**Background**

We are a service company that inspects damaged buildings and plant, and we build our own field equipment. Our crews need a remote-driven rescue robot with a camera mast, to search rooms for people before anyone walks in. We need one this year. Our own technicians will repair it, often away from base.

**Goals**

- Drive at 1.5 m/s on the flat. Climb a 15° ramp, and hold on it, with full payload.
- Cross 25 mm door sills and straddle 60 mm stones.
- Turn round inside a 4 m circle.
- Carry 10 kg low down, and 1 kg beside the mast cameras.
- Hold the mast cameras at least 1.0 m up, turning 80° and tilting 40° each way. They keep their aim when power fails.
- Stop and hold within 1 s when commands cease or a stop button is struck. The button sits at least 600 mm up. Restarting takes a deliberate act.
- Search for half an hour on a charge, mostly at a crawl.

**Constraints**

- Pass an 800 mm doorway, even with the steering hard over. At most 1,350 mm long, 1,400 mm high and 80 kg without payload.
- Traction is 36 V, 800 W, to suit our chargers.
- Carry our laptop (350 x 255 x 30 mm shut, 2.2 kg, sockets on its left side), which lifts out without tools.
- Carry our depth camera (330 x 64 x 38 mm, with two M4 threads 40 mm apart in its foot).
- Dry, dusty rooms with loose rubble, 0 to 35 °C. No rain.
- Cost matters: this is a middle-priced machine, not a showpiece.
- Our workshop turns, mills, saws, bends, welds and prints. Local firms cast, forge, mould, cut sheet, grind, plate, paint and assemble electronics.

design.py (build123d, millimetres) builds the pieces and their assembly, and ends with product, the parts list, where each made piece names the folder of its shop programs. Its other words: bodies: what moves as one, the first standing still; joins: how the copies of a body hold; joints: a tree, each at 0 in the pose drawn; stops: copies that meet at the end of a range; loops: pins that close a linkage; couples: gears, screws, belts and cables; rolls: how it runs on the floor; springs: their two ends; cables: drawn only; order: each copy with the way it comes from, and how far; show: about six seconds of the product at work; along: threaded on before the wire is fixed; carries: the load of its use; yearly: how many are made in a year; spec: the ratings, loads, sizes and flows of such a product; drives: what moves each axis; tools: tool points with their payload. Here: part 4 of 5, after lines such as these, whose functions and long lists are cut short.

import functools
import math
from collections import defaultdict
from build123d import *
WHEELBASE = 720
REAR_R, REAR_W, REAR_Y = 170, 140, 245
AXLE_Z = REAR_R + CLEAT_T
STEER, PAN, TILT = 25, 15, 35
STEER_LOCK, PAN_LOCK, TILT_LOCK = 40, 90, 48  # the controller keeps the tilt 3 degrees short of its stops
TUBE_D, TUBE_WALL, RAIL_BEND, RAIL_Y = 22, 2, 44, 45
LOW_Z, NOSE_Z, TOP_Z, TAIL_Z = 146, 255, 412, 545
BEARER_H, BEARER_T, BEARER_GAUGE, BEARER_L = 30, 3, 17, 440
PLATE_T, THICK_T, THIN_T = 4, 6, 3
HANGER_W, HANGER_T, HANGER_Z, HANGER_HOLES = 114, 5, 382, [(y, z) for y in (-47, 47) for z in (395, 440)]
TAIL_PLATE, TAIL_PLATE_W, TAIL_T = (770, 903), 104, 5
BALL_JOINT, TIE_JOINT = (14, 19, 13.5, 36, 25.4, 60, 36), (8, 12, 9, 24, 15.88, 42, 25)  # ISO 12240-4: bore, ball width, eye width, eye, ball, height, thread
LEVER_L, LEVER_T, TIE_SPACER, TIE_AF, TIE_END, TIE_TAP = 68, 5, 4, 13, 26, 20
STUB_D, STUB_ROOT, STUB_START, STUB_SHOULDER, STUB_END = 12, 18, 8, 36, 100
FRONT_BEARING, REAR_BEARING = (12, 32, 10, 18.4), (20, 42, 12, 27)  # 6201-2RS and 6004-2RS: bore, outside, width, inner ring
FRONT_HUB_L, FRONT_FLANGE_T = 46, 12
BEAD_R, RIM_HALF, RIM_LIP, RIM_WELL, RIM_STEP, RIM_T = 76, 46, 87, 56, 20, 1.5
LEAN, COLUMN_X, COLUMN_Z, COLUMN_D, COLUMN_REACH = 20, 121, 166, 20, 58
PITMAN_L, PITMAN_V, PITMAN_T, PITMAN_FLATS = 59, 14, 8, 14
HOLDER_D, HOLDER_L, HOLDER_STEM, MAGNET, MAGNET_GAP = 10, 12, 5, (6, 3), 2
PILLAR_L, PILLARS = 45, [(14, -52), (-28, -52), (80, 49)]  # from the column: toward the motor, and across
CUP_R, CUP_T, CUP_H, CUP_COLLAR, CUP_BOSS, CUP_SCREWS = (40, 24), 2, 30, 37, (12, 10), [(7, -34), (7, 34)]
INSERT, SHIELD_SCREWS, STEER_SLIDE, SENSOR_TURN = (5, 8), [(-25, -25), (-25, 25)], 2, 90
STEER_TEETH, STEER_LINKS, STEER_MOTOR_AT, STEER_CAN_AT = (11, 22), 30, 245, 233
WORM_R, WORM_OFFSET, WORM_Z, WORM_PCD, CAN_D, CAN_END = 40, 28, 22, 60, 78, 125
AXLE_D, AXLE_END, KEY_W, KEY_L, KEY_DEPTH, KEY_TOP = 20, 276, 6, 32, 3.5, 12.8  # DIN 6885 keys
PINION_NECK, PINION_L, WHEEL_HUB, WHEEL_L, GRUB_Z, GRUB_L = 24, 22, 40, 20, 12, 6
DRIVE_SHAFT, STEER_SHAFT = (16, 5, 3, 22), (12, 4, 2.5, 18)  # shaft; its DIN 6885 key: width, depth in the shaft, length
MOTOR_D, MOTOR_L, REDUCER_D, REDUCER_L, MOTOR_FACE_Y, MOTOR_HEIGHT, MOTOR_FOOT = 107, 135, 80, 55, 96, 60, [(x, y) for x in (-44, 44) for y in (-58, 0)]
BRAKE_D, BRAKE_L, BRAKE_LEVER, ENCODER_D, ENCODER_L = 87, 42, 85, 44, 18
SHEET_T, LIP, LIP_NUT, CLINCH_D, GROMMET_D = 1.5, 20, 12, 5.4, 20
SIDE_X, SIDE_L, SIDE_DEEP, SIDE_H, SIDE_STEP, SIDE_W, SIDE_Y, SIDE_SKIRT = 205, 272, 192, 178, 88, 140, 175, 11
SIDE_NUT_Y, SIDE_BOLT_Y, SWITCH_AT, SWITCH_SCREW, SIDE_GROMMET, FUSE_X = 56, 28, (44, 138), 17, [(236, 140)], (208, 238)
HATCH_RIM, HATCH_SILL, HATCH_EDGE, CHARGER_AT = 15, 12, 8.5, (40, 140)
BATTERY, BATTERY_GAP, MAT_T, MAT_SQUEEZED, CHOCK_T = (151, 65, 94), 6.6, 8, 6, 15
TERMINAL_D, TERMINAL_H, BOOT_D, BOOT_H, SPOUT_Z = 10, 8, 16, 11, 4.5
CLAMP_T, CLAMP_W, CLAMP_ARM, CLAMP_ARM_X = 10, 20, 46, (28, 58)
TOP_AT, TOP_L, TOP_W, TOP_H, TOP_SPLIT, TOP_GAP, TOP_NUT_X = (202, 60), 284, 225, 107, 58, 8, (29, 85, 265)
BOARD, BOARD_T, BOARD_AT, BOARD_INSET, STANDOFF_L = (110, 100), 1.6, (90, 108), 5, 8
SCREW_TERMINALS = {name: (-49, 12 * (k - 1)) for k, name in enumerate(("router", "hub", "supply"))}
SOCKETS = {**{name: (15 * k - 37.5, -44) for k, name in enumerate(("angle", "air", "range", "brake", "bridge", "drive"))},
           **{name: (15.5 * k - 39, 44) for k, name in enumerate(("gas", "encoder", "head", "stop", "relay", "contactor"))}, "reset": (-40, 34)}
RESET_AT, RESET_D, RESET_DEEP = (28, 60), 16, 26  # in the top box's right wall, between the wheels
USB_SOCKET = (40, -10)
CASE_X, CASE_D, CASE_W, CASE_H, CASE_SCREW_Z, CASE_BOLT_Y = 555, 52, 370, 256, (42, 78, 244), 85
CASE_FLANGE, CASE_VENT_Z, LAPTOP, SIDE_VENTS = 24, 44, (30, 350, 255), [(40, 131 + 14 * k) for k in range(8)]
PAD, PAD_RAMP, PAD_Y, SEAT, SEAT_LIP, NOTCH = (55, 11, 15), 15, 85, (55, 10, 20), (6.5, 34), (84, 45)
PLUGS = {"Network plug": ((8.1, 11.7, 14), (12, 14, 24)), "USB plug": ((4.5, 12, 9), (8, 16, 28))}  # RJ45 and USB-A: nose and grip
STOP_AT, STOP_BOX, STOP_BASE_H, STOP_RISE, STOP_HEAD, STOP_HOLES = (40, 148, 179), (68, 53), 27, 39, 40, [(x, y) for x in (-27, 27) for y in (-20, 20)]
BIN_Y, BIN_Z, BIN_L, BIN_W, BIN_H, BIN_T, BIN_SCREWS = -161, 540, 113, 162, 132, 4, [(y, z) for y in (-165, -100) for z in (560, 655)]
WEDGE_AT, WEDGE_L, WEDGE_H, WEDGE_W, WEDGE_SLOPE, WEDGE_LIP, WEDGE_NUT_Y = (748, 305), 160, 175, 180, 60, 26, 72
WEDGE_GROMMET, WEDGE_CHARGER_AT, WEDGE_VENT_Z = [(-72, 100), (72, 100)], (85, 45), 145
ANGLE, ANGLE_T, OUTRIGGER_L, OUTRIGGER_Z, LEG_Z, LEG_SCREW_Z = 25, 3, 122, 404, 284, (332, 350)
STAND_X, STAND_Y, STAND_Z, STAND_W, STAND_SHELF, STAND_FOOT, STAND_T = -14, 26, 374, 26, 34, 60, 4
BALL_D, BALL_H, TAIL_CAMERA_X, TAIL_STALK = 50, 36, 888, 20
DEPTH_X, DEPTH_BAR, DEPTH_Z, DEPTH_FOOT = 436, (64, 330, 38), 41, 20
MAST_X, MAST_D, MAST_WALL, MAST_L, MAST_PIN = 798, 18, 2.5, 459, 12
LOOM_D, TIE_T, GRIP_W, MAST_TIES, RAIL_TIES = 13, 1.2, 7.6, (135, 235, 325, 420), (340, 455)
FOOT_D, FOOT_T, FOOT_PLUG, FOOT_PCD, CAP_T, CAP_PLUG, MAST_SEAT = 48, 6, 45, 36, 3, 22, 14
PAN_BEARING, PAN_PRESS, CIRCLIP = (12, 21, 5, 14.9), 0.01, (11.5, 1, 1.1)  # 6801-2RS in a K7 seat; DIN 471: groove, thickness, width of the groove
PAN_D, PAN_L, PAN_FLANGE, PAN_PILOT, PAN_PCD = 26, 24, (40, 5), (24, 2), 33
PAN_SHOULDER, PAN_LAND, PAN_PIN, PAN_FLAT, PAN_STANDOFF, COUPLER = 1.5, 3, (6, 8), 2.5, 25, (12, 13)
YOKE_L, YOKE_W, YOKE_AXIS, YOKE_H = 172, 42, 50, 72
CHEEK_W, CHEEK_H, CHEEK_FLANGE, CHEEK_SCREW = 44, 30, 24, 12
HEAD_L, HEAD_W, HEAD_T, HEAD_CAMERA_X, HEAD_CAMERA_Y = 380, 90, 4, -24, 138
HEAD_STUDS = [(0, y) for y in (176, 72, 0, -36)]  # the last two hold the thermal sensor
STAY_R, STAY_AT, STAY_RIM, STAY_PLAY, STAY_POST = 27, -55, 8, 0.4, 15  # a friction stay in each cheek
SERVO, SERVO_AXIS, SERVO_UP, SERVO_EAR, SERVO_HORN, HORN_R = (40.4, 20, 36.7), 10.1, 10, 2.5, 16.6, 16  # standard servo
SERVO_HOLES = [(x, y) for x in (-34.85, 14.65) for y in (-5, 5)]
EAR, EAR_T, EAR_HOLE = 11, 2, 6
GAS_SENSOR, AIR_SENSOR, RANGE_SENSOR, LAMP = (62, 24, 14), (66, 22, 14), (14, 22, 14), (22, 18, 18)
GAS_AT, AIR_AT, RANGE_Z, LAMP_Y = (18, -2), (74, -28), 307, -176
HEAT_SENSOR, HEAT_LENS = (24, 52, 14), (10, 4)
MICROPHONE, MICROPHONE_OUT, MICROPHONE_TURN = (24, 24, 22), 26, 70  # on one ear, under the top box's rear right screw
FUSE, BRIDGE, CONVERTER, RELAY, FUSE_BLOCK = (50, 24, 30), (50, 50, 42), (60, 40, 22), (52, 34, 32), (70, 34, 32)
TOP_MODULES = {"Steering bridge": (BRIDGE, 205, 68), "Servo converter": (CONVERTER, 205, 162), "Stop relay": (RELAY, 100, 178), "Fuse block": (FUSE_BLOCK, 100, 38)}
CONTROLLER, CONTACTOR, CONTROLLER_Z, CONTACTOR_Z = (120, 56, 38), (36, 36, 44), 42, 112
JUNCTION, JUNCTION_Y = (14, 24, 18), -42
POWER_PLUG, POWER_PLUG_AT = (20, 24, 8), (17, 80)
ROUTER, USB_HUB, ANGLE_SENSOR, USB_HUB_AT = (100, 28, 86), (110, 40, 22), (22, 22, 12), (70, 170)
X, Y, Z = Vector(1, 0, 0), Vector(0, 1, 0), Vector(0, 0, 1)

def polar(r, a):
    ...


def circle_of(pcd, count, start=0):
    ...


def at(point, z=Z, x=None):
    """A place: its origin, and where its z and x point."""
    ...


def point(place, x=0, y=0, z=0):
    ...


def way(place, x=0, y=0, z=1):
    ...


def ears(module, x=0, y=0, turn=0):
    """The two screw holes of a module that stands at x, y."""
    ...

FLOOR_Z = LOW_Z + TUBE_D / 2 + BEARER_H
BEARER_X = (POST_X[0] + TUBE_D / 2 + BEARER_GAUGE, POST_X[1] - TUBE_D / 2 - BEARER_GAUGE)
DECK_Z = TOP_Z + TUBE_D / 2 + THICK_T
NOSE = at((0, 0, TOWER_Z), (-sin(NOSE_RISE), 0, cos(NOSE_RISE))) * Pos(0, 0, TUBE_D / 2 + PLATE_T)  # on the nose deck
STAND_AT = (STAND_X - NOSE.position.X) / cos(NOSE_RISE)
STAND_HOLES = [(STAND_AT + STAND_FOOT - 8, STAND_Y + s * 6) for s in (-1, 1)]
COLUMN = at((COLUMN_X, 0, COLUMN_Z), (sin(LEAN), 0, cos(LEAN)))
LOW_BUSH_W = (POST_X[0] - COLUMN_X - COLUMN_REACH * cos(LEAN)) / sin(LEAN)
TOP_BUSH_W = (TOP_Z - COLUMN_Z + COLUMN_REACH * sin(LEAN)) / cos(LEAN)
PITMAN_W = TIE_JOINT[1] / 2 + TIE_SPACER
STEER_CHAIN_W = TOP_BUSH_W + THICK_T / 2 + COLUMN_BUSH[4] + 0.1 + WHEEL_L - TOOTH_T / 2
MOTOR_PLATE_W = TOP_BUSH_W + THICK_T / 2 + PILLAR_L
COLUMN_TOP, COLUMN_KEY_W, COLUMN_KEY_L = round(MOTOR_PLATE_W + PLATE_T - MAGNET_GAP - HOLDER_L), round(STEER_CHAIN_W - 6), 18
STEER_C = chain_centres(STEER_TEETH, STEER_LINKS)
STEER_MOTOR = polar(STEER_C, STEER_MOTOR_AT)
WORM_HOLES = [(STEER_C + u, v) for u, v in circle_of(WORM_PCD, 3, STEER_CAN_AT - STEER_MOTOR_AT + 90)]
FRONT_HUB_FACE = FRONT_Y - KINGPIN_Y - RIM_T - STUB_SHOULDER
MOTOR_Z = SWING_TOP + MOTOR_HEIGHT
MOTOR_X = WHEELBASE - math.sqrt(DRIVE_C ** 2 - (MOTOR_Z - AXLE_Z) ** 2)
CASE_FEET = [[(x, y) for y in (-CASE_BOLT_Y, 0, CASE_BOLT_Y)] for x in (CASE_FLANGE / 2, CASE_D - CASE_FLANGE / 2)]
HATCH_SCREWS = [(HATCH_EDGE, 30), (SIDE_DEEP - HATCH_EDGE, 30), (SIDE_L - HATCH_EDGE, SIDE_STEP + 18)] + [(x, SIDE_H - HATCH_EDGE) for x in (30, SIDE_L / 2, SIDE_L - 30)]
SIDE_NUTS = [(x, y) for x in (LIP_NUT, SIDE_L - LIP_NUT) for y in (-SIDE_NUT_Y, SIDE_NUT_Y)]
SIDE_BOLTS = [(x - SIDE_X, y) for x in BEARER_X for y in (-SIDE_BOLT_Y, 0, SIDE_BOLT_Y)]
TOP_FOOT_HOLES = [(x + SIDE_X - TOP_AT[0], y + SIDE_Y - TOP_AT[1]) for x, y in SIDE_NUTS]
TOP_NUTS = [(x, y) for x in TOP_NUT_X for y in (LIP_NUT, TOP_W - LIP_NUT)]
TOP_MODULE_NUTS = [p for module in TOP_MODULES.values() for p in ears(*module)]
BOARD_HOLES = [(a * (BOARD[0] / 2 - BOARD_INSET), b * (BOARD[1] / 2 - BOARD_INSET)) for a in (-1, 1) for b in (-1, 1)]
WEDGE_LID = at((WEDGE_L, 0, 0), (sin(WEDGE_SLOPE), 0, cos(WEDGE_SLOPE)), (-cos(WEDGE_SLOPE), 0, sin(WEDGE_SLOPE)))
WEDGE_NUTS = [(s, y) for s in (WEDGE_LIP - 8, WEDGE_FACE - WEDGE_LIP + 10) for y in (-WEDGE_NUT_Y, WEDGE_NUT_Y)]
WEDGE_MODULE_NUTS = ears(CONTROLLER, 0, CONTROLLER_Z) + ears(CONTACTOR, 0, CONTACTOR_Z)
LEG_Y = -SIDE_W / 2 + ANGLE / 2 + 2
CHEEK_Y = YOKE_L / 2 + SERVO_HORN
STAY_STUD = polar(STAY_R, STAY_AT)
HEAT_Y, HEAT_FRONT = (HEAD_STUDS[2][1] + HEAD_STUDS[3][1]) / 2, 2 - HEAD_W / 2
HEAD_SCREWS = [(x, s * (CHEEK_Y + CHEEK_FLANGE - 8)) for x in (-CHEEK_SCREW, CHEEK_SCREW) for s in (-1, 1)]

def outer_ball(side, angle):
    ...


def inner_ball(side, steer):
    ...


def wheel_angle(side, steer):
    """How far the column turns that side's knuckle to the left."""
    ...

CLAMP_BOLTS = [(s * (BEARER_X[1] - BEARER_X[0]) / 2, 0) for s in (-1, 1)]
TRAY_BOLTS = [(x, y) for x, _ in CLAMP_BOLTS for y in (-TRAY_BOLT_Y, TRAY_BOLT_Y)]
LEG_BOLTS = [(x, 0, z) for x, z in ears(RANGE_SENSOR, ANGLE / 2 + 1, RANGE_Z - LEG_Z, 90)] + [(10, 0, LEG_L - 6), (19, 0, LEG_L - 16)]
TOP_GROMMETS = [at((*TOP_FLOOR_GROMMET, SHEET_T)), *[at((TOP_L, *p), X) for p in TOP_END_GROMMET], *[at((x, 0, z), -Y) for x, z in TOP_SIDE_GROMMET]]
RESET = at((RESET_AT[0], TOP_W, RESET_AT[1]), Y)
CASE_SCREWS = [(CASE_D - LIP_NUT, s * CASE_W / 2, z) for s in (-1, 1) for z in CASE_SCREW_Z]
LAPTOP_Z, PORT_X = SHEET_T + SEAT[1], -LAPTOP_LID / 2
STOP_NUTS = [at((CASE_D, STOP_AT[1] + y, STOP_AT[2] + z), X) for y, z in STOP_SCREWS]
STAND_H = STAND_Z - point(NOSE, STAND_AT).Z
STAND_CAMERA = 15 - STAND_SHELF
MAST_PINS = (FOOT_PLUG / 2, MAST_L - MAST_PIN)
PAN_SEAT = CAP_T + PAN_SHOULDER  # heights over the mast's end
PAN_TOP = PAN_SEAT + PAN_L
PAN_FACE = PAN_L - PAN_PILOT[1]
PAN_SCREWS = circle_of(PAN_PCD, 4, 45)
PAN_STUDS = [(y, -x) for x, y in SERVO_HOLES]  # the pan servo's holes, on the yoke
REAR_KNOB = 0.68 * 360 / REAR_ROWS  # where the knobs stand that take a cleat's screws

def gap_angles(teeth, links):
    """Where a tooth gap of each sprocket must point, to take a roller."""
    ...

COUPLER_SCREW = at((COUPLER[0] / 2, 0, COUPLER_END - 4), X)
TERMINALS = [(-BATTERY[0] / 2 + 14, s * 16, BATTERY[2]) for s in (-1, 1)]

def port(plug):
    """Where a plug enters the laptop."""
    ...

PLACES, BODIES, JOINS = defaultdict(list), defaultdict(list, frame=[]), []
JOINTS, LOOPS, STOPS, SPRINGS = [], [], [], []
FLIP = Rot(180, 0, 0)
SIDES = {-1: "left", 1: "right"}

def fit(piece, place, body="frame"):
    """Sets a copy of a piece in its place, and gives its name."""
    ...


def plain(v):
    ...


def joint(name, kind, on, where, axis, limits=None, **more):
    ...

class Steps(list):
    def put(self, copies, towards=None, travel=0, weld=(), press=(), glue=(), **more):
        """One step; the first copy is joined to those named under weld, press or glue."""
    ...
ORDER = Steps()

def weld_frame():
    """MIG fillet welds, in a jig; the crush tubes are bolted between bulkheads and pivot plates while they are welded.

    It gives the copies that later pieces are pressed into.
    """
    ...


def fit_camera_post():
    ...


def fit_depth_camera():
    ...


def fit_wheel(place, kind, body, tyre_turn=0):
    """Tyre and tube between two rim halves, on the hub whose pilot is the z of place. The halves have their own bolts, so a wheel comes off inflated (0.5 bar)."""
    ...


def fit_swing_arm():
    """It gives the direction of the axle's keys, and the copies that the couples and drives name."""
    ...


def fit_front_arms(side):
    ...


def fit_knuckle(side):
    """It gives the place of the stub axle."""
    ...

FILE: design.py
def fit_front_wheel(side, stub):
    knuckle, wheel = f"{SIDES[side]} knuckle", f"{SIDES[side]} wheel"
    steps, place = Steps(), stub * Pos(0, 0, STUB_SHOULDER)
    hub = steps.put(fit("Front hub", place, wheel))
    steps.bearing(6201, hub, place, -way(stub), knuckle, wheel)
    steps.put(fit("Front spacer", place * Pos(0, 0, FRONT_BEARING[2]), knuckle), way(stub), 50)
    steps.bearing(6201, hub, place * Pos(0, 0, FRONT_HUB_L - FRONT_BEARING[2]), way(stub), knuckle, wheel)
    ORDER.take(f"{SIDES[side]} hub", steps, way(stub), 80)
    ORDER.drive("Lock nut M12", [place * Pos(0, 0, FRONT_HUB_L)], knuckle, 25)  # 40 N m
    fit_wheel(place * Pos(0, 0, FRONT_HUB_FACE + RIM_T), "Front", wheel)


def tie_line(side):
    """The inner ball of a tie rod, its outer ball, and the way from one to the other."""
    inner, outer = inner_ball(side, STEER), outer_ball(side, wheel_angle(side, STEER))
    return inner, outer, (outer - inner).normalized()


def rod_end(side, ball, away, up, holder):
    steps, body = Steps(), f"{SIDES[side]} tie rod"
    steps.put([fit("Rod end", at(ball, away, up.cross(away)), body), fit("Rod end ball", at(ball, up), holder)])
    steps.put(fit("Jam nut M8", at(ball - away * TIE_END, away), body), -away, 25)
    return steps


def pin_rod_end(steps, ball, up, holder, lever_t):
    place = at(ball, up) * Pos(0, 0, TIE_JOINT[1] / 2)
    steps.put(fit("Tie spacer", place, holder), way(place, -1 if holder == "steering" else 1, 0, 0), 30)
    steps.drive("Cap screw M8x35", [place * Pos(0, 0, -TIE_JOINT[1]) * FLIP], holder)
    steps.drive("Lock nut M8", [place * Pos(0, 0, TIE_SPACER + lever_t)], holder)


def fit_column(plates):
    up, turned_by = way(COLUMN), COLUMN * Rot(0, 0, -STEER)
    joint("steering", "hinge", "frame", COLUMN.position, -up, [-STEER_LOCK - STEER, STEER_LOCK - STEER])
    ORDER.put(fit("Column bush", COLUMN * Pos(0, 0, LOW_BUSH_W - THICK_T / 2) * FLIP), -up, 25, press=plates[:1])
    ORDER.put(fit("Column bush", COLUMN * Pos(0, 0, TOP_BUSH_W + THICK_T / 2)), up, 25, press=plates[1:])
    steps = Steps()
    pitman = steps.put(fit("Pitman", turned_by * Pos(0, 0, PITMAN_W), "steering"))
    steps.put(fit("Column spacer", COLUMN * Pos(0, 0, PITMAN_W + PITMAN_T), "steering"), up, 20, weld=[pitman])  # on a mandrel
    for side in SIDES:
        inner, _, out = tie_line(side)
        steps.take(f"{SIDES[side]} inner rod end", rod_end(side, inner, -out, up, "steering"), -up, 30)
        pin_rod_end(steps, inner, up, "steering", PITMAN_T)
    ORDER.take("pitman", steps, Y, 200)
    column = ORDER.put(fit("Steering column", turned_by, "steering"), up, 360)
    ORDER.drive("Washer M12", [COLUMN * Pos(0, 0, PITMAN_W) * FLIP], "steering", 25)
    ORDER.drive("Lock nut M12", [COLUMN * Pos(0, 0, PITMAN_W - 2.5) * FLIP], "steering", 25)  # 40 N m
    holder = ORDER.put(fit("Magnet holder", COLUMN * Pos(0, 0, COLUMN_TOP), "steering"), up, 20, glue=[column])
    ORDER.put(fit("Magnet", COLUMN * Pos(0, 0, COLUMN_TOP + HOLDER_L - MAGNET[1]), "steering"), up, 10, glue=[holder])
    ORDER.put(fit("Key 18", turned_by * at((COLUMN_D / 2 - KEY_DEPTH, 0, COLUMN_KEY_W), X, Z), "steering"), path=[plain(way(turned_by, 10, 0, 0)), plain(up * 60)])
    wheel = turned_by * Pos(0, 0, STEER_CHAIN_W) * FLIP
    ORDER.put([fit("Torque limiter", wheel, "steering"), fit("Column sprocket", wheel, "steering")], up, 50)  # after a slip, the angle sensor still reads the column
    ORDER.drive("Set screw M5x10", [wheel * at((0, COLUMN_D / 2 + 9.97, GRUB_Z), Y)], "steering")

    steps, plate = Steps(), COLUMN * Pos(0, 0, MOTOR_PLATE_W) * Rot(0, 0, STEER_MOTOR_AT)
    box = plate * Pos(STEER_C, 0, PLATE_T) * Rot(0, 0, STEER_CAN_AT - STEER_MOTOR_AT)
    chain = COLUMN * Pos(*STEER_MOTOR, STEER_CHAIN_W) * Rot(0, 0, STEER_MOTOR_AT - 180)
    pinion = chain * Rot(0, 0, gap_angles(STEER_TEETH, STEER_LINKS)[0])
    joint("steering shaft", "hinge", "frame", box.position, -up)
    drive = [fit("Steering gearbox", box), fit("Steering motor shaft", at(box.position, -up, way(pinion, 1, 0, 0)), "steering shaft")]
    steps.put(drive + [fit("Steering motor can", box * at((0, -WORM_OFFSET, WORM_Z), X))])
    steps.put(fit("Steering motor plate", plate), -up, 50)
    steps.drive("Button screw M6x12", [plate * Pos(*p) * FLIP for p in WORM_HOLES])
    steps.put(fit("Pinion", pinion, "steering shaft"), -up, 30)
    steps.drive("Set screw M5x6", [pinion * at((0, STEER_SHAFT[0] / 2 + GRUB_L, GRUB_Z), Y)], "steering shaft")
    ORDER.drive("Pillar", [plate * Pos(*p, -PILLAR_L) for p in PILLARS])
    ORDER.take("steering motor", steps, up, 60)
    ORDER.washer_screw("Cap screw M6x16", [plate * Pos(*PILLARS[2], PLATE_T)])
    ORDER.put(fit("Steering chain", chain), in_place="wound")  # laid round the open sprockets from the side, and closed by a joining link
    steps, cup = Steps(), plate * Pos(0, 0, -PILLAR_L)
    guard = steps.put(fit("Steering guard", cup))
    steps.drive("Insert", [cup * Pos(*p) * FLIP for p in CUP_SCREWS], press=guard)
    ORDER.take("steering guard", steps, way(cup, 1, 0, 0), 130)
    ORDER.drive("Button screw M4x12", [cup * Pos(*p, -THICK_T) * FLIP for p in CUP_SCREWS])
    steps, cover = Steps(), plate * Pos(0, 0, PLATE_T)
    shield = steps.put(fit("Steering shield", cup))
    steps.drive("Insert", [cover * Pos(*p) for p in SHIELD_SCREWS], press=shield)
    steps.put(fit("Sensor plate", cover), up, 20)
    steps.drive("Button screw M4x8", [cover * Pos(*p, THIN_T) for p in SHIELD_SCREWS])
    steps.module("Angle sensor", ANGLE_SENSOR, cover * Pos(0, 0, THIN_T) * Rot(0, 0, SENSOR_TURN))
    ORDER.take("angle sensor", steps, up, 100)
    ORDER.drive("Cap screw M6x16", [cover * Pos(*p, THIN_T) for p in PILLARS[:2]])  # the motor is drawn out by hand, and all three screws are tightened from above
    return drive


COLUMN_GAP = -(STEER_MOTOR_AT - 180 + gap_angles(STEER_TEETH, STEER_LINKS)[1] + STEER)


def fit_tie_rod(side):
    """It is screwed onto the inner rod end, which came with the pitman."""
    body, knuckle, steps = f"{SIDES[side]} tie rod", f"{SIDES[side]} knuckle", Steps()
    inner, outer, out = tie_line(side)
    joint(body, "ball", "steering", inner, way(COLUMN))
    LOOPS.append({"between": [body, knuckle], "type": "ball", "at": plain(outer), "axis": [0, 0, 1]})
    steps.put(fit("Tie rod", at(inner + out * TIE_END, out), body))
    steps.take(f"{SIDES[side]} outer rod end", rod_end(side, outer, out, Z, knuckle), out, 25)
    ORDER.take(body, steps, out, 220)
    pin_rod_end(ORDER, outer, Z, knuckle, LEVER_T)


def fit_tray():
    """It is too wide to pass between the upper rails, so it comes from the side, before the side boxes."""
    place = Pos(sum(BEARER_X) / 2, 0, FLOOR_Z)
    tray = ORDER.put(fit("Payload tray", place), path=[[0, 0, 2], [0, 320, 0]])
    screws = [place * Pos(*p, SHEET_T) for p in TRAY_BOLTS]
    ORDER.drive("Button screw M6x12", screws, travel=46, aside=[Y * 400])  # over the lip, as the top column plate lies above
    ORDER.drive("Lock nut M6", [p * Pos(0, 0, -SHEET_T - BEARER_T) * FLIP for p in screws])
    JOINS.append([ORDER.put(fit("Load strap", place), in_place="tied"), tray, "tie"])


def side_place(side):
    return Pos(SIDE_X, side * SIDE_Y, FLOOR_Z)


def fit_side_box(side):
    """TIG-welded corners."""
    steps, box = Steps(), side_place(side)
    tub = steps.put(fit(f"{SIDES[side].title()} tub", box))
    fuses = {piece: box * Pos(x, 0, SIDE_STEP + SHEET_T) * Rot(0, 0, 90) for piece, x in zip(("Traction fuse", "Supply fuse")[:1 + (side > 0)], FUSE_X[::-1])}
    leg_screws = [at((SIDE_X + SIDE_L, -SIDE_Y + LEG_Y, z), X) for z in LEG_SCREW_Z] * (side < 0)
    steps.clinch(tub, [box * Pos(*p, SIDE_H) for p in SIDE_NUTS] + [fuse * Pos(*p) for fuse in fuses.values() for p in ears(FUSE)] + leg_screws)
    outer, inner = [box * at((0, s * (SIDE_W - SHEET_T) / 2 + SHEET_T / 2, 0), -Y, X) for s in (side, -side)]
    hatch_screws = [outer * Pos(*p) * FLIP for p in HATCH_SCREWS]
    wall = steps.put(fit("Outer wall" if side < 0 else "Hatch wall", outer), Y * side, 20, weld=[tub])
    if side > 0:
        steps.clinch(wall, hatch_screws, [Y * -150])
    steps.put(fit("Inner wall", inner), Y * -side, 20, weld=[tub])
    steps.grommets([box * at((x, -side * SIDE_W / 2, z), -Y * side) for x, z in SIDE_GROMMET] + [box * at((0, -side * SWITCH_AT[0], SWITCH_AT[1]), -X)])
    for piece, fuse in fuses.items():
        steps.module(piece, FUSE, fuse, travel=100)
    ORDER.take(f"{SIDES[side]} box", steps, Y * side, 200)
    ORDER.bolt("Button screw M6x12", "Lock nut M6", [box * Pos(x, y, SHEET_T) for x, y in SIDE_BOLTS if y], SHEET_T + BEARER_T)
    floor = Pos(sum(BEARER_X) / 2, side * SIDE_Y, FLOOR_Z + SHEET_T)
    ORDER.put(fit("Battery chock", floor), glue=[tub], path=[[0, 0, 95], [4, 0, 0], [0, 0, 26], [18, 0, 0], [0, 0, 100]])
    bays = [floor * Pos(0, s * (BATTERY[1] + BATTERY_GAP) / 2) for s in (-1, 1)]
    for bay in bays:
        ORDER.put(fit("Battery mat", bay), Z, 200, glue=[tub])
    pillars = [floor * Pos(*p) for p in CLAMP_BOLTS]
    ORDER.drive("Battery pillar", [p * Rot(0, 0, 30) for p in pillars], travel=200)
    ORDER.drive("Button screw M6x12", [p * Pos(0, 0, -SHEET_T - BEARER_T) * FLIP for p in pillars])
    ORDER.panel_unit(["Main switch", "Switch key"], box * at((SHEET_T, side * SWITCH_AT[0], SWITCH_AT[1]), -X, Z), [[50, 0, 0], [0, 0, 80]])
    lift, batteries = CHOCK_T - MAT_SQUEEZED + 1, {}
    ways = [[[0, 0, lift], [0, BATTERY[1] + BATTERY_GAP, 0], [2, 0, 0], [0, 0, 200]], [[0, 0, lift], [2, 0, 0], [0, 0, 200]]] if side < 0 else [[[0, 0, lift], [0, 200, 0]]] * 2
    for bay, path in zip(bays, ways):  # the right pair goes in and out through the hatch, once the clamp is taken out the same way
        batteries[ORDER.put(fit("Battery", bay * Pos(0, 0, MAT_SQUEEZED)), path=path)] = bay * Pos(0, 0, MAT_SQUEEZED)
    for battery, bay in batteries.items():
        for post in TERMINALS:
            ORDER.put(fit("Terminal boot", bay * Pos(post)), press=[battery], path=[[0, 0, TERMINAL_H + 1], [60, 0, 0], [0, 0, 100]])
    top = floor * Pos(0, 0, MAT_SQUEEZED + BATTERY[2])
    ORDER.put(fit("Battery clamp", top), path=[[0, 0, 22], [32, 0, 0], [0, 0, 100] if side < 0 else [0, 200, 0]])
    ORDER.washer_screw("Cap screw M6x20", [top * Pos(*p, CLAMP_T) for p in CLAMP_BOLTS], [X * 10, Z * 100])
    if side > 0:
        ORDER.panel_unit(["Supply socket"], box * at((SIDE_L - SHEET_T, *CHARGER_AT), X, Y), [[-35, 0, 0], [0, 0, 80]])
        ORDER.put(fit("Hatch", outer * Pos(0, 0, -SHEET_T)), Y, 20)
        ORDER.drive("Button screw M4x6", [p * Pos(0, 0, SHEET_T) for p in hatch_screws])
    else:
        ORDER.put(fit("Side lid", box * Pos(0, 0, SIDE_H)), Z, 30)
        ORDER.drive("Button screw M4x6", [box * Pos(*p, SIDE_H + SHEET_T) for p in SIDE_NUTS])
        leg = box * Pos(SIDE_L, -SIDE_W / 2, LEG_Z - FLOOR_Z)
        ORDER.put(fit("Outrigger leg", leg), -Y, 40)
        ORDER.drive("Button screw M4x8", [p * Pos(0, 0, ANGLE_T) for p in leg_screws])
        ORDER.put(fit("Outrigger bar", leg * at((OUTRIGGER_L, -ANGLE_T, OUTRIGGER_Z - LEG_Z), -X, Y)), -Y, 40)
        ORDER.bolt("Button screw M4x12", "Lock nut M4", [leg * at((x, -ANGLE_T, z), -Y) for x, _, z in LEG_BOLTS[2:]], 2 * ANGLE_T)
        ORDER.module("Range sensor", RANGE_SENSOR, leg * at((ANGLE / 2 + 1, 0, RANGE_Z - LEG_Z), -Y, Z), "Button screw M4x12", ANGLE_T)


TOP_BOX = Pos(*TOP_AT, FLOOR_Z + SIDE_H)


def fit_top_box():
    steps = Steps()
    box = steps.put(fit("Top box", TOP_BOX))
    for k, inward in enumerate((Y, -Y)):
        steps.clinch(box, [TOP_BOX * Pos(*p, TOP_H) for p in TOP_NUTS[k::2]], [inward * 40, Z * 40])
    steps.clinch(box, [TOP_BOX * Pos(*p, SHEET_T) for p in TOP_MODULE_NUTS])
    board = TOP_BOX * Pos(*BOARD_AT, STANDOFF_L)
    steps.put([fit("Standoff", board * Pos(*p, -STANDOFF_L)) for p in BOARD_HOLES], -Z, 12)
    JOINS.extend([copy, box, "press"] for copy in steps[-1]["put"])
    steps.grommets([TOP_BOX * p for p in TOP_GROMMETS])
    steps.drive("Reset button", [TOP_BOX * RESET], travel=RESET_DEEP + 2)
    steps.drive("Reset nut", [TOP_BOX * RESET * Pos(0, 0, -SHEET_T) * FLIP], travel=RESET_DEEP + 2)
    steps.put(fit("Control board", board), Z, 120)
    steps.drive("Button screw M3x6", [board * Pos(*p, BOARD_T) for p in BOARD_HOLES])
    for piece, (sizes, x, y) in TOP_MODULES.items():
        steps.module(piece, sizes, TOP_BOX * Pos(x, y, SHEET_T), travel=120)
    ORDER.take("top box", steps, Z, 150)
    ORDER.drive("Button screw M4x6", [TOP_BOX * Pos(*p, SHEET_T) for p in TOP_FOOT_HOLES])
    steps, rim = Steps(), TOP_BOX * Pos(0, 0, TOP_H)
    lid = steps.put(fit("Main lid", rim))
    steps.put(fit("Lid strip", rim * Pos(TOP_SPLIT + TOP_GAP / 2, TOP_W / 2, -SHEET_T)), -Z, 10, weld=[lid])
    ORDER.take("main lid", steps, Z, 30)
    ORDER.put(fit("Front lid", rim), Z, 30)
    *screws, corner = [TOP_BOX * Pos(*p, TOP_H + SHEET_T) for p in TOP_NUTS]
    ORDER.drive("Button screw M4x6", screws)
    ORDER.put(fit("Microphone", corner * Rot(0, 0, MICROPHONE_TURN)), Z, 30)
    ORDER.drive("Button screw M4x8", [corner * Pos(0, 0, EAR_T)])


CASE = Pos(CASE_X, 0, DECK_Z)
BIN = Pos(CASE_X + CASE_D + BIN_L / 2, BIN_Y, BIN_Z)
STOP_BUTTON = CASE * Pos(CASE_D + STOP_AT[0], *STOP_AT[1:])


def fit_laptop():
    front = ORDER.put(fit("Case front", CASE), Z, 30)
    ORDER.drive("Button screw M5x8", [CASE * Pos(*p, SHEET_T) for p in CASE_FEET[0]])
    steps, hub, screws = Steps(), CASE * at((CASE_D, *USB_HUB_AT), X, Z), [CASE * at(p, (0, p[1], 0)) for p in CASE_SCREWS]
    back = steps.put(fit("Case back", CASE))
    steps.clinch(back, [p * Pos(0, 0, -SHEET_T) for p in screws] + [hub * Pos(*p) for p in ears(USB_HUB)] + [CASE * p for p in STOP_NUTS])
    steps.module("USB hub", USB_HUB, hub)
    steps.put(fit("Stop bracket", CASE * Pos(CASE_D, *STOP_AT[1:])), X, 20)
    steps.drive("Button screw M4x8", [CASE * p * Pos(0, 0, THIN_T) for p in STOP_NUTS])
    steps.put(fit("Stop button base", STOP_BUTTON), Z, 20)
    steps.bolt("Button screw M4x12", "Lock nut M4", [STOP_BUTTON * Pos(*p, 2.5) for p in STOP_HOLES], 2.5 + THIN_T)
    steps.put([fit("Stop button", STOP_BUTTON), fit("Stop button head", STOP_BUTTON)], Z, 20)
    panels = Steps()  # solvent cement
    floor = panels.put(fit("Bin floor", BIN))
    ends = [panels.put(fit(piece, BIN * at((x, 0, BIN_H / 2), X, Y)), X * s, 20, glue=[floor]) for piece, x, s in (("Bin front", -BIN_L / 2, -1), ("Bin back", BIN_L / 2 - BIN_T, 1))]
    walls = [panels.put(fit("Bin side", BIN * at((0, s * (BIN_W / 2 - BIN_T), BIN_H / 2), Y * s, X)), Y * s, 20, glue=[floor, *ends]) for s in SIDES]
    steps.take("bin", panels, X, 30)
    steps.bolt("Button screw M4x12", "Lock nut M4", [at((CASE_X + CASE_D - SHEET_T, y, z), -X) for y, z in BIN_SCREWS], SHEET_T + BIN_T)
    steps.module("Router", ROUTER, BIN * Pos(0, 0, BIN_T) * Rot(0, 0, 90), "Button screw M4x12", BIN_T, travel=150)
    steps.put(fit("Power plug", BIN * at((POWER_PLUG_AT[0] - BIN_L / 2, BIN_T - BIN_W / 2, POWER_PLUG_AT[1]), Y)), Z, 80, glue=walls[:1])  # on foam tape
    ORDER.take("case back", steps, Z, 280)
    ORDER.drive("Button screw M4x6", screws)
    ORDER.drive("Button screw M5x8", [CASE * Pos(*p, SHEET_T) for p in CASE_FEET[1]], travel=280)
    mats = []
    for s in SIDES:
        mats.append(ORDER.put(fit("Laptop mat", CASE * at((CASE_D / 2, s * LAPTOP[1] / 2, SHEET_T), X * s, Y * s) * Pos(0, 0, -SEAT[2] / 2)), glue=[front, back], path=[[0, -6 * s, 0], [0, 0, 280]]))
        for x, towards, wall in ((SHEET_T, X, front), (CASE_D - SHEET_T, -X, back)):
            pad = CASE * at((x, s * PAD_Y, CASE_H / 2), Z.cross(towards), Z) * Pos(0, 0, -PAD[2] / 2)
            ORDER.put(fit("Laptop pad", pad), glue=[wall], path=[plain(towards * 6), [0, 0, 200]])
    place = CASE * Pos(CASE_D / 2, 0, LAPTOP_Z)
    laptop = ORDER.put(fit("Laptop", place), Z, 280)
    JOINS.extend([laptop, mat, "rests"] for mat in mats)  # the pads grip it as well
    for plug in PLUGS:
        ORDER.put(fit(plug, place * port(plug)), Y, 50, press=[laptop])


WEDGE = Pos(WEDGE_AT[0], 0, WEDGE_AT[1])


def fit_wedge_box():
    steps, lid = Steps(), WEDGE * WEDGE_LID
    tub = steps.put(fit("Wedge tub", WEDGE))
    steps.clinch(tub, [lid * Pos(*p) for p in WEDGE_NUTS] + [WEDGE * at((SHEET_T, *p), X) for p in WEDGE_MODULE_NUTS])
    for s in SIDES:
        steps.put(fit(f"{SIDES[s].title()} wedge wall", WEDGE * at((0, s * (WEDGE_W - SHEET_T) / 2 + SHEET_T / 2, 0), -Y, X)), Y * s, 20, weld=[tub])
    steps.grommets([WEDGE * at((0, *p), -X) for p in WEDGE_GROMMET])
    for piece, sizes, z in (("Contactor", CONTACTOR, CONTACTOR_Z), ("Drive controller", CONTROLLER, CONTROLLER_Z)):
        steps.module(piece, sizes, WEDGE * at((SHEET_T, 0, z), X, Y), path=[[4, 0, CONTROLLER_Z - z], plain(way(lid) * 170)])
    ORDER.take("wedge box", steps, X, 200)
    ORDER.drive("Button screw M5x8", [at((WEDGE_AT[0] + SHEET_T, y, z), X) for y, z in HANGER_HOLES])
    ORDER.panel_unit(["Charging socket"], WEDGE * at((WEDGE_CHARGER_AT[0], WEDGE_W / 2 - SHEET_T, WEDGE_CHARGER_AT[1]), Y, X), [[0, -15, 0], plain(way(lid) * 100)])
    ORDER.put(fit("Wedge lid", lid), way(lid), 20)
    ORDER.drive("Button screw M4x6", [lid * Pos(*p, SHEET_T) for p in WEDGE_NUTS])


STAND = Pos(point(NOSE, STAND_AT, STAND_Y))
NOSE_CAMERA = STAND * Pos(STAND_CAMERA, 0, STAND_H)


def fit_nose():
    steps = Steps()
    steps.put(fit("Nose stand", STAND))
    steps.camera(NOSE_CAMERA, "Button screw M5x12", STAND_T)
    ORDER.take("nose camera", steps, way(NOSE), 40)
    ORDER.drive("Button screw M4x8", [NOSE * Pos(*p, STAND_T) for p in STAND_HOLES])
    ORDER.module("Gas sensor", GAS_SENSOR, NOSE * Pos(*GAS_AT))
    ORDER.module("Air sensor", AIR_SENSOR, NOSE * Pos(*AIR_AT))


TAIL = Pos(MAST_X, 0, TAIL_Z + TUBE_D / 2 + TAIL_T)
TAIL_CAMERA = TAIL * Pos(TAIL_CAMERA_X - MAST_X, 0, TAIL_STALK) * Rot(0, 0, 180)
MAST_TOP = TAIL * Pos(0, 0, FOOT_T + MAST_L)
YOKE = MAST_TOP * Pos(0, 0, PAN_SEAT + PAN_FACE) * Rot(0, 0, PAN)
HEAD = YOKE * Pos(0, 0, YOKE_AXIS) * Rot(0, -TILT, 0)
HEAD_TOP = HEAD * Pos(0, 0, CHEEK_H + HEAD_T)


def fit_mast():
    """It gives the pan servo and the left tilt servo."""
    ORDER.drive("Camera stalk", [TAIL_CAMERA * Pos(0, 0, -TAIL_STALK)])
    ORDER.camera(TAIL_CAMERA, "Cap screw M5x35", TAIL_T + TAIL_STALK)
    ORDER.put(fit("Mast foot", TAIL * Rot(0, 0, 90)), Z, 30)
    ORDER.drive("Button screw M5x12", [TAIL * Pos(*p, FOOT_T) for p in circle_of(FOOT_PCD, 4, 45)])
    ORDER.put(fit("Mast", TAIL * Pos(0, 0, FOOT_T) * Rot(0, 0, 90)), Z, 60)
    joint("pan", "hinge", "frame", YOKE.position, Z, [-PAN_LOCK - PAN, PAN_LOCK - PAN])
    joint("tilt", "hinge", "pan", HEAD.position, way(YOKE, 0, 1, 0), [TILT - TILT_LOCK, TILT + TILT_LOCK])
    steps, housing, seat = Steps(), YOKE * Pos(0, 0, -PAN_FACE), MAST_TOP * Pos(0, 0, PAN_SEAT)
    hub = steps.put(fit("Pan housing", housing, "pan"))
    steps.bearing(6801, hub, seat, -Z, "frame", "pan")
    steps.put(fit("Pan spacer", seat * Pos(0, 0, PAN_BEARING[2])), Z, PAN_L)
    steps.bearing(6801, hub, seat * Pos(0, 0, PAN_L - PAN_BEARING[2]), Z, "frame", "pan")
    cap = steps.put(fit("Mast cap", MAST_TOP), -Z, 45)
    JOINS.append([steps.put(fit("Circlip", MAST_TOP * Pos(0, 0, PAN_TOP)), Z, 20), cap, "snap"])
    steps.put(fit("Yoke", YOKE, "pan"), Z, 30)
    steps.drive("Button screw M3x8", [YOKE * Pos(*p, THIN_T) for p in PAN_SCREWS], "pan")
    steps.drive("Servo standoff", [YOKE * Pos(*p, THIN_T) * Rot(0, 0, 30) for p in PAN_STUDS], "pan")
    servo = YOKE * at((0, 0, THIN_T + PAN_STANDOFF + SERVO_EAR), -Z, -Y)
    horn = at(servo.position, -Z, X)
    pan = [fit("Servo", servo, "pan"), fit("Pan horn", horn)]
    steps.put(pan, Z, 40)
    steps.drive("Set screw M3x3", [horn * COUPLER_SCREW * Pos(0, 0, PAN_FLAT + 3 - COUPLER[0] / 2)])
    steps.drive("Button screw M3x6", [servo * Pos(*p) * FLIP for p in SERVO_HOLES], "pan", 8.5)  # the servo finds its place on the pin before these are tightened
    steps.module("Head junction", JUNCTION, YOKE * Pos(0, JUNCTION_Y, THIN_T) * Rot(0, 0, 90), "Button screw M4x12", THIN_T, "pan")
    tilts = []
    for s in SIDES:
        turn = Rot(0, 0, 90 - 90 * s)
        cheek, stay = HEAD * turn * Pos(0, CHEEK_Y, 0), YOKE * turn * at((STAY_STUD[0], YOKE_L / 2 + STAY_POST, YOKE_AXIS + STAY_STUD[1]), Y, Z)
        steps.drive("Stay post", [stay * Pos(0, 0, -STAY_POST)], "pan")
        tilts.append(steps.tilt_servo(YOKE * at((0, s * YOKE_L / 2, YOKE_AXIS), Y * s, Z), HEAD * at((0, s * YOKE_L / 2, 0), Y * s, Z)))
        steps.drive("Friction washer", [stay], "pan")
        quadrant = steps.put(fit("Head cheek", cheek, "tilt"), way(cheek, 0, 1, 0), 20)
        steps.drive("Button screw M3x6", [cheek * at((k * HORN_R, THIN_T, 0), Y) for k in (-1, 1)], "tilt")
        screw = steps.stay(stay)
        STOPS.append({"joint": "tilt", "at": TILT + s * TILT_LOCK, "between": [quadrant, screw]})
    plate = Steps()
    plate.put(fit("Head plate", HEAD * Pos(0, 0, CHEEK_H), "tilt"))
    plate.bolt("Bright screw M4x12", "Lock nut M4", [HEAD_TOP * Pos(*p) for p in HEAD_STUDS[:2]], HEAD_T, "tilt")  # for what else the head carries
    plate.put(fit("Thermal sensor", HEAD * Pos(0, HEAT_Y, CHEEK_H) * FLIP, "tilt"), -way(HEAD), 20)  # under the plate: it looks where the cameras look, from beyond the plate's edge
    plate.bolt("Bright screw M4x12", "Lock nut M4", [HEAD_TOP * Pos(*p) for p in HEAD_STUDS[2:]], HEAD_T + EAR_T, "tilt")
    lamp = HEAD_TOP * Pos(0, LAMP_Y)
    plate.put([fit("Lamp", lamp, "tilt"), fit("Lamp knob", lamp * at((0, -LAMP[1] / 2, LAMP[2] / 2 + 1), -Y), "tilt")], way(HEAD), 30)
    plate.bolt("Button screw M4x12", "Lock nut M4", [lamp * Pos(*p, EAR_T) for p in ears(LAMP)], HEAD_T + EAR_T, "tilt")
    steps.take("head plate", plate, way(HEAD), 30)
    steps.bolt("Button screw M4x12", "Lock nut M4", [HEAD_TOP * Pos(*p) for p in HEAD_SCREWS], HEAD_T + THIN_T, "tilt")
    for s in SIDES:
        steps.camera(HEAD_TOP * Pos(HEAD_CAMERA_X, s * HEAD_CAMERA_Y), "Button screw M5x12", HEAD_T, "tilt")
    ORDER.take("head", steps, Z, 50)
    ORDER.bolt("Cap screw M4x25", "Lock nut M4", [TAIL * at((0, -MAST_D / 2, FOOT_T + z), -Y) for z in MAST_PINS], MAST_D)
    return pan, tilts[0]


LEFT_IN, LEFT_FRONT, RIGHT_IN, RIGHT_FRONT, TOP_FLOOR, TOP_BACK, TOP_HEAD, TOP_SIDE_FRONT, TOP_SIDE_BACK, WEDGE_LEFT, WEDGE_RIGHT = range(1, 12)  # the grommets

def tie_cables():
    """The cables are laid and tied before the lids go on; here they come last"""
    for piece, tube, places in (("Mast tie", "Mast-1", [TAIL * Pos(0, 0, z) for z in MAST_TIES]), ("Rail tie", "Rail-2", [at((x, RAIL_Y, TOP_Z), X, -Y) for x in RAIL_TIES])):
        JOINS.extend([ORDER.put(fit(piece, place), in_place="tied"), tube, "tie"] for place in places)
    for copy, place in enumerate(PLACES["Grommet"], 1):
        ORDER.put(fit("Cable grip" if copy <= RIGHT_FRONT else "Bundle grip", place * Pos(0, 0, -SHEET_T - 2) * FLIP * Rot(0, 0, 90 if copy >= TOP_FLOOR else 180)), in_place="tied")


column_plates = weld_frame()
fit_camera_post()
axle_keys, drive_motor = fit_swing_arm()
for side in SIDES:
    fit_front_arms(side)
steering_motor = fit_column(column_plates)
stubs = {side: fit_knuckle(side) for side in SIDES}
fit_tray()
for side in SIDES:
    fit_tie_rod(side)
    fit_side_box(side)
fit_top_box()
fit_laptop()
fit_wedge_box()
fit_nose()
fit_depth_camera()
pan_servo, tilt_servo = fit_mast()
for side in SIDES:
    fit_front_wheel(side, stubs[side])
    rear = at((WHEELBASE, side * REAR_Y, AXLE_Z), Y * side, axle_keys)
    fit_wheel(rear, "Rear", "rear axle", axle_keys.get_signed_angle(-Z, Y * side) - REAR_KNOB)
tie_cables()


def copies(piece, solid):
    return [place * solid for place in PLACES[piece]]


# ---- Cables
HELD = SHEET_T + 2 + GRIP_W  # so far a cable runs straight behind a grommet


def on(piece, x=0, y=0, z=0, copy=1):
    return point(PLACES[piece][copy - 1], x, y, z)


def moving(body, *corners):
    return [(body, corner) for corner in corners]


def terminal(battery, side):
    """From a battery's terminal, backward through its boot; the left one is plus."""
    x, y, z = TERMINALS[side > 0]
    return [on("Battery", x + reach, y, z + SPOUT_Z, battery) for reach in (TERMINAL_D / 2, 52)]


def top_of(piece, sizes, x=0, y=0, reach=30, copy=1):
    return [on(piece, x, y, sizes[2] + z, copy) for z in (0, reach)]


def charger(piece, x, y, reach):
    return [on(piece, x, y, -20 - z) for z in (0, reach)]


def plug(piece, reach=30):
    return [on(piece, z=PLUGS[piece][1][2] + z) for z in (0, reach)]


def junction(x, y, *corners):
    """From the top of the head's junction; the corners are places on the yoke."""
    return moving("pan", *[point(YOKE, *p) for p in ((x, JUNCTION_Y + y, THIN_T + JUNCTION[2]), (x, JUNCTION_Y + y, corners[0][2]), *corners)])


def socket(name, reach=50):
    """From a plug on the control board, upward."""
    return [on("Control board", *SOCKETS[name], BOARD_T + z) for z in (8, reach)]


def screw_terminal(name, rise=55):
    """From a terminal at the control board's front edge, forward and up."""
    x, y = SCREW_TERMINALS[name]
    return [on("Control board", x - reach, y, BOARD_T + z) for reach, z in ((4.5, 4.5), (30, 4.5), (30, rise))]


def grommet(copy, x=0, y=0, reach=26):
    """Through a grip and its grommet, toward the wide flange."""
    return [on("Grommet", x, y, z, copy) for z in (-reach - HELD, reach)]


def hub_port(k):
    return [on("USB hub", 18 * (k // 2 - 2.5), 20 * (k % 2) - 10, USB_HUB[2] + z) for z in (0, 36)]


def up_the_mast(k):
    """The thick lead is 0, the four thin ones lie round it."""
    x, y = polar(4.5, 54 * (k - 2.5)) if k else (-3.5, 0)
    return [point(TAIL, (MAST_D + LOOM_D) / 2 + x, y, z) for z in (MAST_TIES[0] - 45, MAST_TIES[-1] + 30)]


def cable(d, colour, *corners):
    """A cable along corners, which are rounded. Those on a moving body are (body, corner)."""
    bodies, points = zip(*[(c[0], Vector(c[1])) if isinstance(tuple(c)[0], str) else ("frame", Vector(c)) for c in corners])
    through = []
    for k, (a, b) in enumerate(zip(points, points[1:])):
        length, heading = (b - a).length, (b - a).normalized()
        ends = [0 if k == 0 else min(length / 2, 10 * d), length if k == len(points) - 2 else max(length / 2, length - 10 * d)]
        if any((grommet.position - (a + b) / 2).length < HELD for grommet in PLACES["Grommet"]):
            ends = [(length - HELD) / 2, (length + HELD) / 2]
        elif len(points) > 2 and length < 20 * d + 10:  # a short leg needs one point
            ends = [0] if k == 0 else [length] if k == len(points) - 2 else [length / 2]
        through += [[bodies[k + (s > length / 2)], plain(a + heading * s), plain(heading)] for s in ends]
    return {"d": d, "finish": colour if colour == "steel" else f"{colour} plastic", "through": through}


ARM, DEPTH_PLUG = "swing arm", on("Depth camera", DEPTH_BAR[0] / 2, 0, DEPTH_Z + 12)

# 36 V, 28 A rated, 54 A peak: batteries 1 to 3 in series, main switch 1, contactor, drive controller (limited to 55 A, and it cuts out on a low pack), drive motor.
#     6 mm2 with ring lugs. A 50 A fuse sits in each side box, so that no cable leaves a box unfused. The round charging socket lies behind fuses and main switch.
# 12 V, 19 A with everything at its peak: battery 4, 30 A fuse, the flat charging socket, main switch 2, fuse block; 4 mm2. The block has three branches:
#     15 A: one pole of the stop relay, steering bridge, steering motor (5 A rated, 10 A peak; the board reads the bridge's current and cuts a stall);
#     7.5 A: the other pole, servo converter (3.6 A);
#     10 A: control board, and from it, each behind a resettable fuse: USB hub and depth camera (2.5 A), router (0.5 A), logic (0.3 A), stop circuit (1.8 A).
# 6 V, limited to 10 A: servo converter, 2 x 1.5 mm2, the head's junction; pan servo, tilt servos and lamp (6.5 A, at which the lead drops 0.25 V).
# 5 V, 1 A: converter on the control board; microcontroller, watchdog, encoder, angle, gas, air and range sensors, each on its own socket.
# USB, 5 V from the hub: four ball cameras, thermal sensor, inertial sensor, microphone; data only: depth camera, control board. The laptop runs on its own battery.
# Stop circuit: 12 V, stop button, a contact of the board's holding relay, the coils of contactor, stop relay and motor brake, and the watchdog's transistor, which a timer
#     holds on for 0.2 s after each pulse of the microcontroller. When it opens, drive, steering and servos lose their power, the stays hold the head, and springs close
#     the brake: 4 N m x 29.5 = 118 N m at the axle. The brake has a transistor of its own as well, for parking.
#     The holding relay feeds itself through the stop button: after a stop, and at switch-on, all stays dead until the reset button is pressed.
#     After a lost link, the microcontroller leaves the watchdog unfed until the operator sends a separate restart command.
#     Resistors hold the commands to drive controller and steering bridge at zero whenever the microcontroller's pins float.
# Battery and motor cables are single cores; all others are sheathed leads of two to five cores.
CABLES = [
    # 36 V
    cable(5, "red", *terminal(1, -1), (345, -232, 335), *top_of("Traction fuse", FUSE, -16)[::-1]),
    cable(5, "red", *top_of("Traction fuse", FUSE, 16, reach=42), (330, -195, 348), on("Main switch", 6, 0, -70), on("Main switch", 6, 0, -30)),
    cable(5, "red", on("Main switch", -6, 0, -30), on("Main switch", -6, 0, -80), (380, -150, 322), *grommet(LEFT_IN), (490, -76, 398), *grommet(WEDGE_LEFT, 0, -3.7, 24)[::-1], on("Contactor", -18, -8, 34)),
    cable(5, "black", *terminal(1, 1), (305, -195, 318), (305, -155, 318), *terminal(2, -1)[::-1]),
    cable(5, "red", *terminal(2, 1), (296, -128, 325), *grommet(LEFT_FRONT, reach=24), (146, -60, 300), (146, 60, 300), *grommet(RIGHT_FRONT, reach=24)[::-1], (390, 140, 340),
          *top_of("Traction fuse", FUSE, -16, reach=36, copy=2)[::-1]),
    cable(5, "red", *top_of("Traction fuse", FUSE, 16, reach=26, copy=2), (400, 165, 325), (325, 123, 318), *terminal(3, -1)[::-1]),
    cable(5, "black", *terminal(3, 1), (325, 152, 318), (380, 150, 322), *grommet(RIGHT_IN), (500, 76, 335), (600, 72, 405), *grommet(WEDGE_RIGHT, 0, -3.7, 24)[::-1], on("Drive controller", 55, 28, 33)),
    cable(5, "red", on("Contactor", 0, -18, 18), on("Drive controller", 0, 28, 18)),
    *[cable(5, colour, on("Drive controller", 5 * s - 52, 28, 33), *grommet(WEDGE_LEFT, 3 * s, 2, 23), (660, 6 * s - 95, 385),
            *moving(ARM, (MOTOR_X, 6 * s - 85, 365), (MOTOR_X, 6 * s - 85, MOTOR_Z + MOTOR_D / 2))) for s, colour in ((-1, "red"), (1, "black"))],
    cable(5, "red", *charger("Charging socket", 0, -5, 110), on("Contactor", -55, 0, 38), on("Contactor", -18, 0, 38)),
    cable(5, "black", *charger("Charging socket", 0, 5, 30), (822, 40, 398), *[on("Drive controller", 46, 28 + up, 33) for up in (26, 0)]),
    # 12 V
    cable(4, "red", *top_of("Supply fuse", FUSE, -16, 6, 22), *charger("Supply socket", -4, 0, 46)[::-1]),
    cable(4, "black", *terminal(4, 1), (325, 226, 316), *charger("Supply socket", 4, 0, 70)[::-1]),
    cable(4, "red", *terminal(4, -1), (330, 203, 340), *top_of("Supply fuse", FUSE, 16)[::-1]),
    cable(4, "red", *top_of("Supply fuse", FUSE, -16, reach=42), (330, 195, 348), on("Main switch", 6, 0, -70, 2), on("Main switch", 6, 0, -30, 2)),
    cable(4, "red", on("Main switch", -6, 0, -30, 2), on("Main switch", -6, 0, -80, 2), (390, 190, 325), *grommet(TOP_FLOOR, 0, 4.2, 32), (385, 160, 440), *top_of("Fuse block", FUSE_BLOCK, 28, 8, 36)[::-1]),
    cable(4, "black", *terminal(4, 1), (325, 215, 316), (390, 178, 322), *grommet(TOP_FLOOR, 0, -4.2, 32), (385, 152, 434), *top_of("Fuse block", FUSE_BLOCK, 28, -8, 30)[::-1]),
    cable(5, "grey", *top_of("Fuse block", FUSE_BLOCK, -28, 0, 34), *screw_terminal("supply")[::-1]),
    *[cable(5, "grey", *top_of("Fuse block", FUSE_BLOCK, x, 0, 56), *top_of("Stop relay", RELAY, x, -9, 56)[::-1]) for x in (-10, 6)],
    cable(5, "grey", *top_of("Stop relay", RELAY, 6, 9, 40), *top_of("Steering bridge", BRIDGE, 12, 17, 26)[::-1]),
    cable(5, "grey", *top_of("Stop relay", RELAY, -10, 9, 28), *top_of("Servo converter", CONVERTER, -20, 10, 36)[::-1]),
    cable(6, "black", *top_of("Steering bridge", BRIDGE, -15, -13, 28), *grommet(TOP_SIDE_FRONT, 3, 0, 34), (290, -20, 520), on("Steering gearbox", z=80), on("Steering gearbox", z=38)),
    cable(4, "red", *screw_terminal("hub", 62), (400, 241, 452), *grommet(TOP_BACK, 3, 3), (560, 250, 490), (650, 205, 500), (690, 90, 545), *hub_port(1)[::-1]),
    cable(4, "black", *screw_terminal("hub", 82), *grommet(TOP_SIDE_BACK, reach=36), (532, 22, 445), (532, 14, DEPTH_PLUG.Z), DEPTH_PLUG + Y * 14),
    cable(4, "red", *screw_terminal("router", 76), (400, 249, 456), *grommet(TOP_BACK, -3, 3), (560, 258, 484), (660, 210, 508), (715, 60, 570), (690, 10, 690), (618, -60, 706), (618, -170, 706),
          (668, -212, 670), (712, -230, 552), (624, -233, 552), on("Power plug", 0, POWER_PLUG[1] / 2, 4)),
    cable(4, "red", *[on("Power plug", 0, -POWER_PLUG[1] / 2 - up, 4) for up in (0, 28)], *top_of("Router", ROUTER, -34)[::-1]),
    # Stop circuit
    cable(4, "grey", *socket("stop", 60), (400, 204, 440), *grommet(TOP_HEAD, -3, -2.6), (560, 206, 462), (660, 195, 474), (755, 160, 540), *[on("Stop button base", x, 0, STOP_BASE_H / 2) for x in (115, 19)]),
    cable(4, "grey", *socket("contactor", 66), *grommet(TOP_SIDE_BACK, 3, 3), (470, 20, 396), (690, 68, 398), *grommet(WEDGE_RIGHT, 3, 2, 40)[::-1], (800, 45, 425), on("Contactor", 18, 12, 36)),
    cable(3, "grey", *socket("reset", 46), *[on("Reset button", z=-RESET_DEEP - z) for z in (24, 0)]),
    cable(3, "grey", *socket("relay", 44), *top_of("Stop relay", RELAY, 20, 0, 20)[::-1]),
    cable(4, "black", *socket("brake", 74), *grommet(TOP_SIDE_BACK, -3, -3, 48), (450, -2, 372), (505, -95, 385), *moving(ARM, *[on("Motor brake", -r, 0, 5 - BRAKE_L) for r in (110, BRAKE_D / 2)])),
    # Commands and sensors
    cable(4, "grey", *socket("drive", 56), *grommet(TOP_SIDE_BACK, 3, -3), (462, 12, 388), (690, 74, 390), *grommet(WEDGE_RIGHT, -3, 2, 20)[::-1], on("Drive controller", 57, 28, 27)),
    cable(3, "grey", *socket("bridge", 58), *top_of("Steering bridge", BRIDGE, -15, 17, 24)[::-1]),
    cable(4, "black", *socket("encoder", 68), *grommet(TOP_SIDE_BACK, -3, 3, 40), (440, -10, 380), (498, -105, 392), *moving(ARM, *[on("Motor encoder", -r, 0, -ENCODER_L / 2) for r in (115, ENCODER_D / 2)])),
    cable(3, "black", *socket("angle", 62), *grommet(TOP_SIDE_FRONT, -3, 3), (290, 25, 500), *top_of("Angle sensor", ANGLE_SENSOR, reach=44)[::-1]),
    cable(3, "white", *socket("air", 54), *grommet(TOP_SIDE_FRONT, -3, -3, 44), (310, -22, 385), (130, -22, 388), (112, -24, 420), *top_of("Air sensor", AIR_SENSOR, 16, reach=26)[::-1]),
    cable(3, "black", *socket("range", 48), *grommet(TOP_SIDE_FRONT, 0.5, -4.7, 52), (360, -10, 370), (450, -15, 360), (490, -85, 340), (486, -150, 250), (525, -235, 230), on("Range sensor", 0, -36, 7), on("Range sensor", 0, -11, 7)),
    cable(3, "black", *socket("gas", 70), (400, 245, 449), *grommet(TOP_BACK, reach=34), (520, 296, 450), (420, 308, 480), (285, 280, 540), (178, 275, 476), (185, 230, 400), (120, 50, 425), *top_of("Gas sensor", GAS_SENSOR, 20, reach=34)[::-1]),
    # Head: 6 V, and the servos' and lamp's signals
    cable(6, "black", *top_of("Servo converter", CONVERTER, -20, -10, 60), *grommet(TOP_HEAD, 0, 2.6), (560, 214, 472), (660, 184, 488), (820, 50, 585), *up_the_mast(0), (880, 10, 1015),
          *moving("pan", point(YOKE, 80, JUNCTION_Y, 9), point(YOKE, JUNCTION[1] / 2, JUNCTION_Y, 9))),
    cable(4, "black", *socket("head", 64), (400, 214, 440), *grommet(TOP_HEAD, 3, -2.6), (560, 220, 464), (664, 190, 482), (826, 52, 580), *up_the_mast(3), (886, 4, 1022),
          *moving("pan", point(YOKE, 80, JUNCTION_Y + 3.5, 16), point(YOKE, JUNCTION[1] / 2, JUNCTION_Y + 3.5, 16))),
    cable(4, "black", *junction(-6, 0, (-6, -SERVO_AXIS, 50))),
    cable(4, "black", *junction(0, -3, (0, SERVO[2] - SERVO_UP - YOKE_L / 2, 43))),
    cable(4, "black", *junction(6, 3, (17, -18, 48), (17, 42, 48), (4, YOKE_L / 2 + SERVO_UP - SERVO[2], 48))),
    cable(4, "black", *moving("pan", point(YOKE, JUNCTION[1] / 2, JUNCTION_Y - 3.5, 16), point(YOKE, 60, JUNCTION_Y - 3.5, 16)),
          *moving("tilt", point(HEAD_TOP, 75, -140, -20), point(HEAD_TOP, 55, LAMP_Y, 10), point(HEAD_TOP, LAMP[0] / 2, LAMP_Y, 10))),
    *[cable(4, "black", *hub_port(k), (740, 70 + 10 * s, 600), (830, 40 + 10 * s, 590), *up_the_mast(2.5 + 1.5 * s), (885, 15 * s, 1030), *moving("pan", point(YOKE, 90, 45 * s, 35)),
            *moving("tilt", on("Ball camera", 95, 0, BALL_H - 20, copy), on("Ball camera", 60, 0, BALL_H, copy), on("Ball camera", BALL_D / 2, 0, BALL_H, copy))) for s, k, copy in ((-1, 7, 3), (1, 6, 4))],
    cable(4, "red", *hub_port(5), (740, 66, 590), (834, 36, 584), *up_the_mast(2), (890, -4, 1034), *moving("pan", point(YOKE, 95, HEAT_Y, 45)),
          *moving("tilt", *[on("Thermal sensor", HEAT_FRONT + HEAT_SENSOR[1] + x, 0, HEAT_SENSOR[2] / 2) for x in (45, 0)])),
    # USB and network
    cable(4, "blue", *[on("Control board", USB_SOCKET[0] + x, USB_SOCKET[1], 5) for x in (0, 65)], (402, 236, 440), *grommet(TOP_BACK, -3, -3), (560, 244, 478), (655, 200, 494), (696, 84, 560), *hub_port(3)[::-1]),
    cable(4, "orange", on("Ball camera", BALL_D / 2, 0, BALL_H), (110, 26, 416), (150, 22, 385), (275, 22, 385), *[(x, RAIL_Y - TUBE_D / 2 - 2, TOP_Z) for x in (RAIL_TIES[0] - 42, RAIL_TIES[1] + 46)], (600, 20, 385), (640, 70, 390), (665, 85, 430), *hub_port(0)[::-1]),
    cable(4, "black", on("Ball camera", BALL_D / 2, 0, BALL_H, 2), (840, 0, 617), (830, 70, 600), *hub_port(2)[::-1]),
    cable(5, "black", DEPTH_PLUG, (520, 0, 724), (650, 45, 716), *hub_port(9)[::-1]),
    cable(3, "black", on("Inertial sensor", 11, 0, 4), (490, -24, 754), (540, -10, 712), (650, 62, 708), *hub_port(8)[::-1]),
    cable(3, "red", *[on("Microphone", MICROPHONE_OUT, -MICROPHONE[1] / 2 - y, 10) for y in (0, 30)], (560, 256, 498), (650, 212, 508), (735, 130, 560), *hub_port(11)[::-1]),
    cable(4, "black", *plug("USB plug"), (650, 228, 565), (690, 110, 590), *hub_port(4)[::-1]),
    cable(5, "blue", *top_of("Router", ROUTER, 30, reach=80), (622, -80, 716), (705, 0, 680), (725, 120, 575), (660, 228, 530), *plug("Network plug", 34)[::-1]),
]


PITCHES = {3: 0.5, 4: 0.7, 5: 0.8, 6: 1, 8: 1.25, 10: 1.5, 12: 1.75, 14: 2, 16: 2}


def thread(male, d, start, end, fine=None):
    return {"male": male, "d": d, "pitch": fine or PITCHES[d], "from": list(start), "to": list(end)}


def standoff_threads(d, length, stud=0):
    return [thread(False, d, (0, 0, length), (0, 0, length - 2 * d)), thread(stud > 0, d, (0, 0, 0), (0, 0, -stud if stud else 2 * d))]


def grub_thread(bore, wall):
    return [thread(False, 5, (0, bore / 2 + wall, GRUB_Z), (0, bore / 2, GRUB_Z))]


def made(names, material, finish):
    return {name: {"folder": name.lower().replace(" ", "_"), "material": material, "finish": finish} for name in names.split(", ")}


def bought(name, material=None, finish=None, grams=None, **more):
    return {key: value for key, value in dict(bought=name, material=material, finish=finish, grams=grams, **more).items() if value}
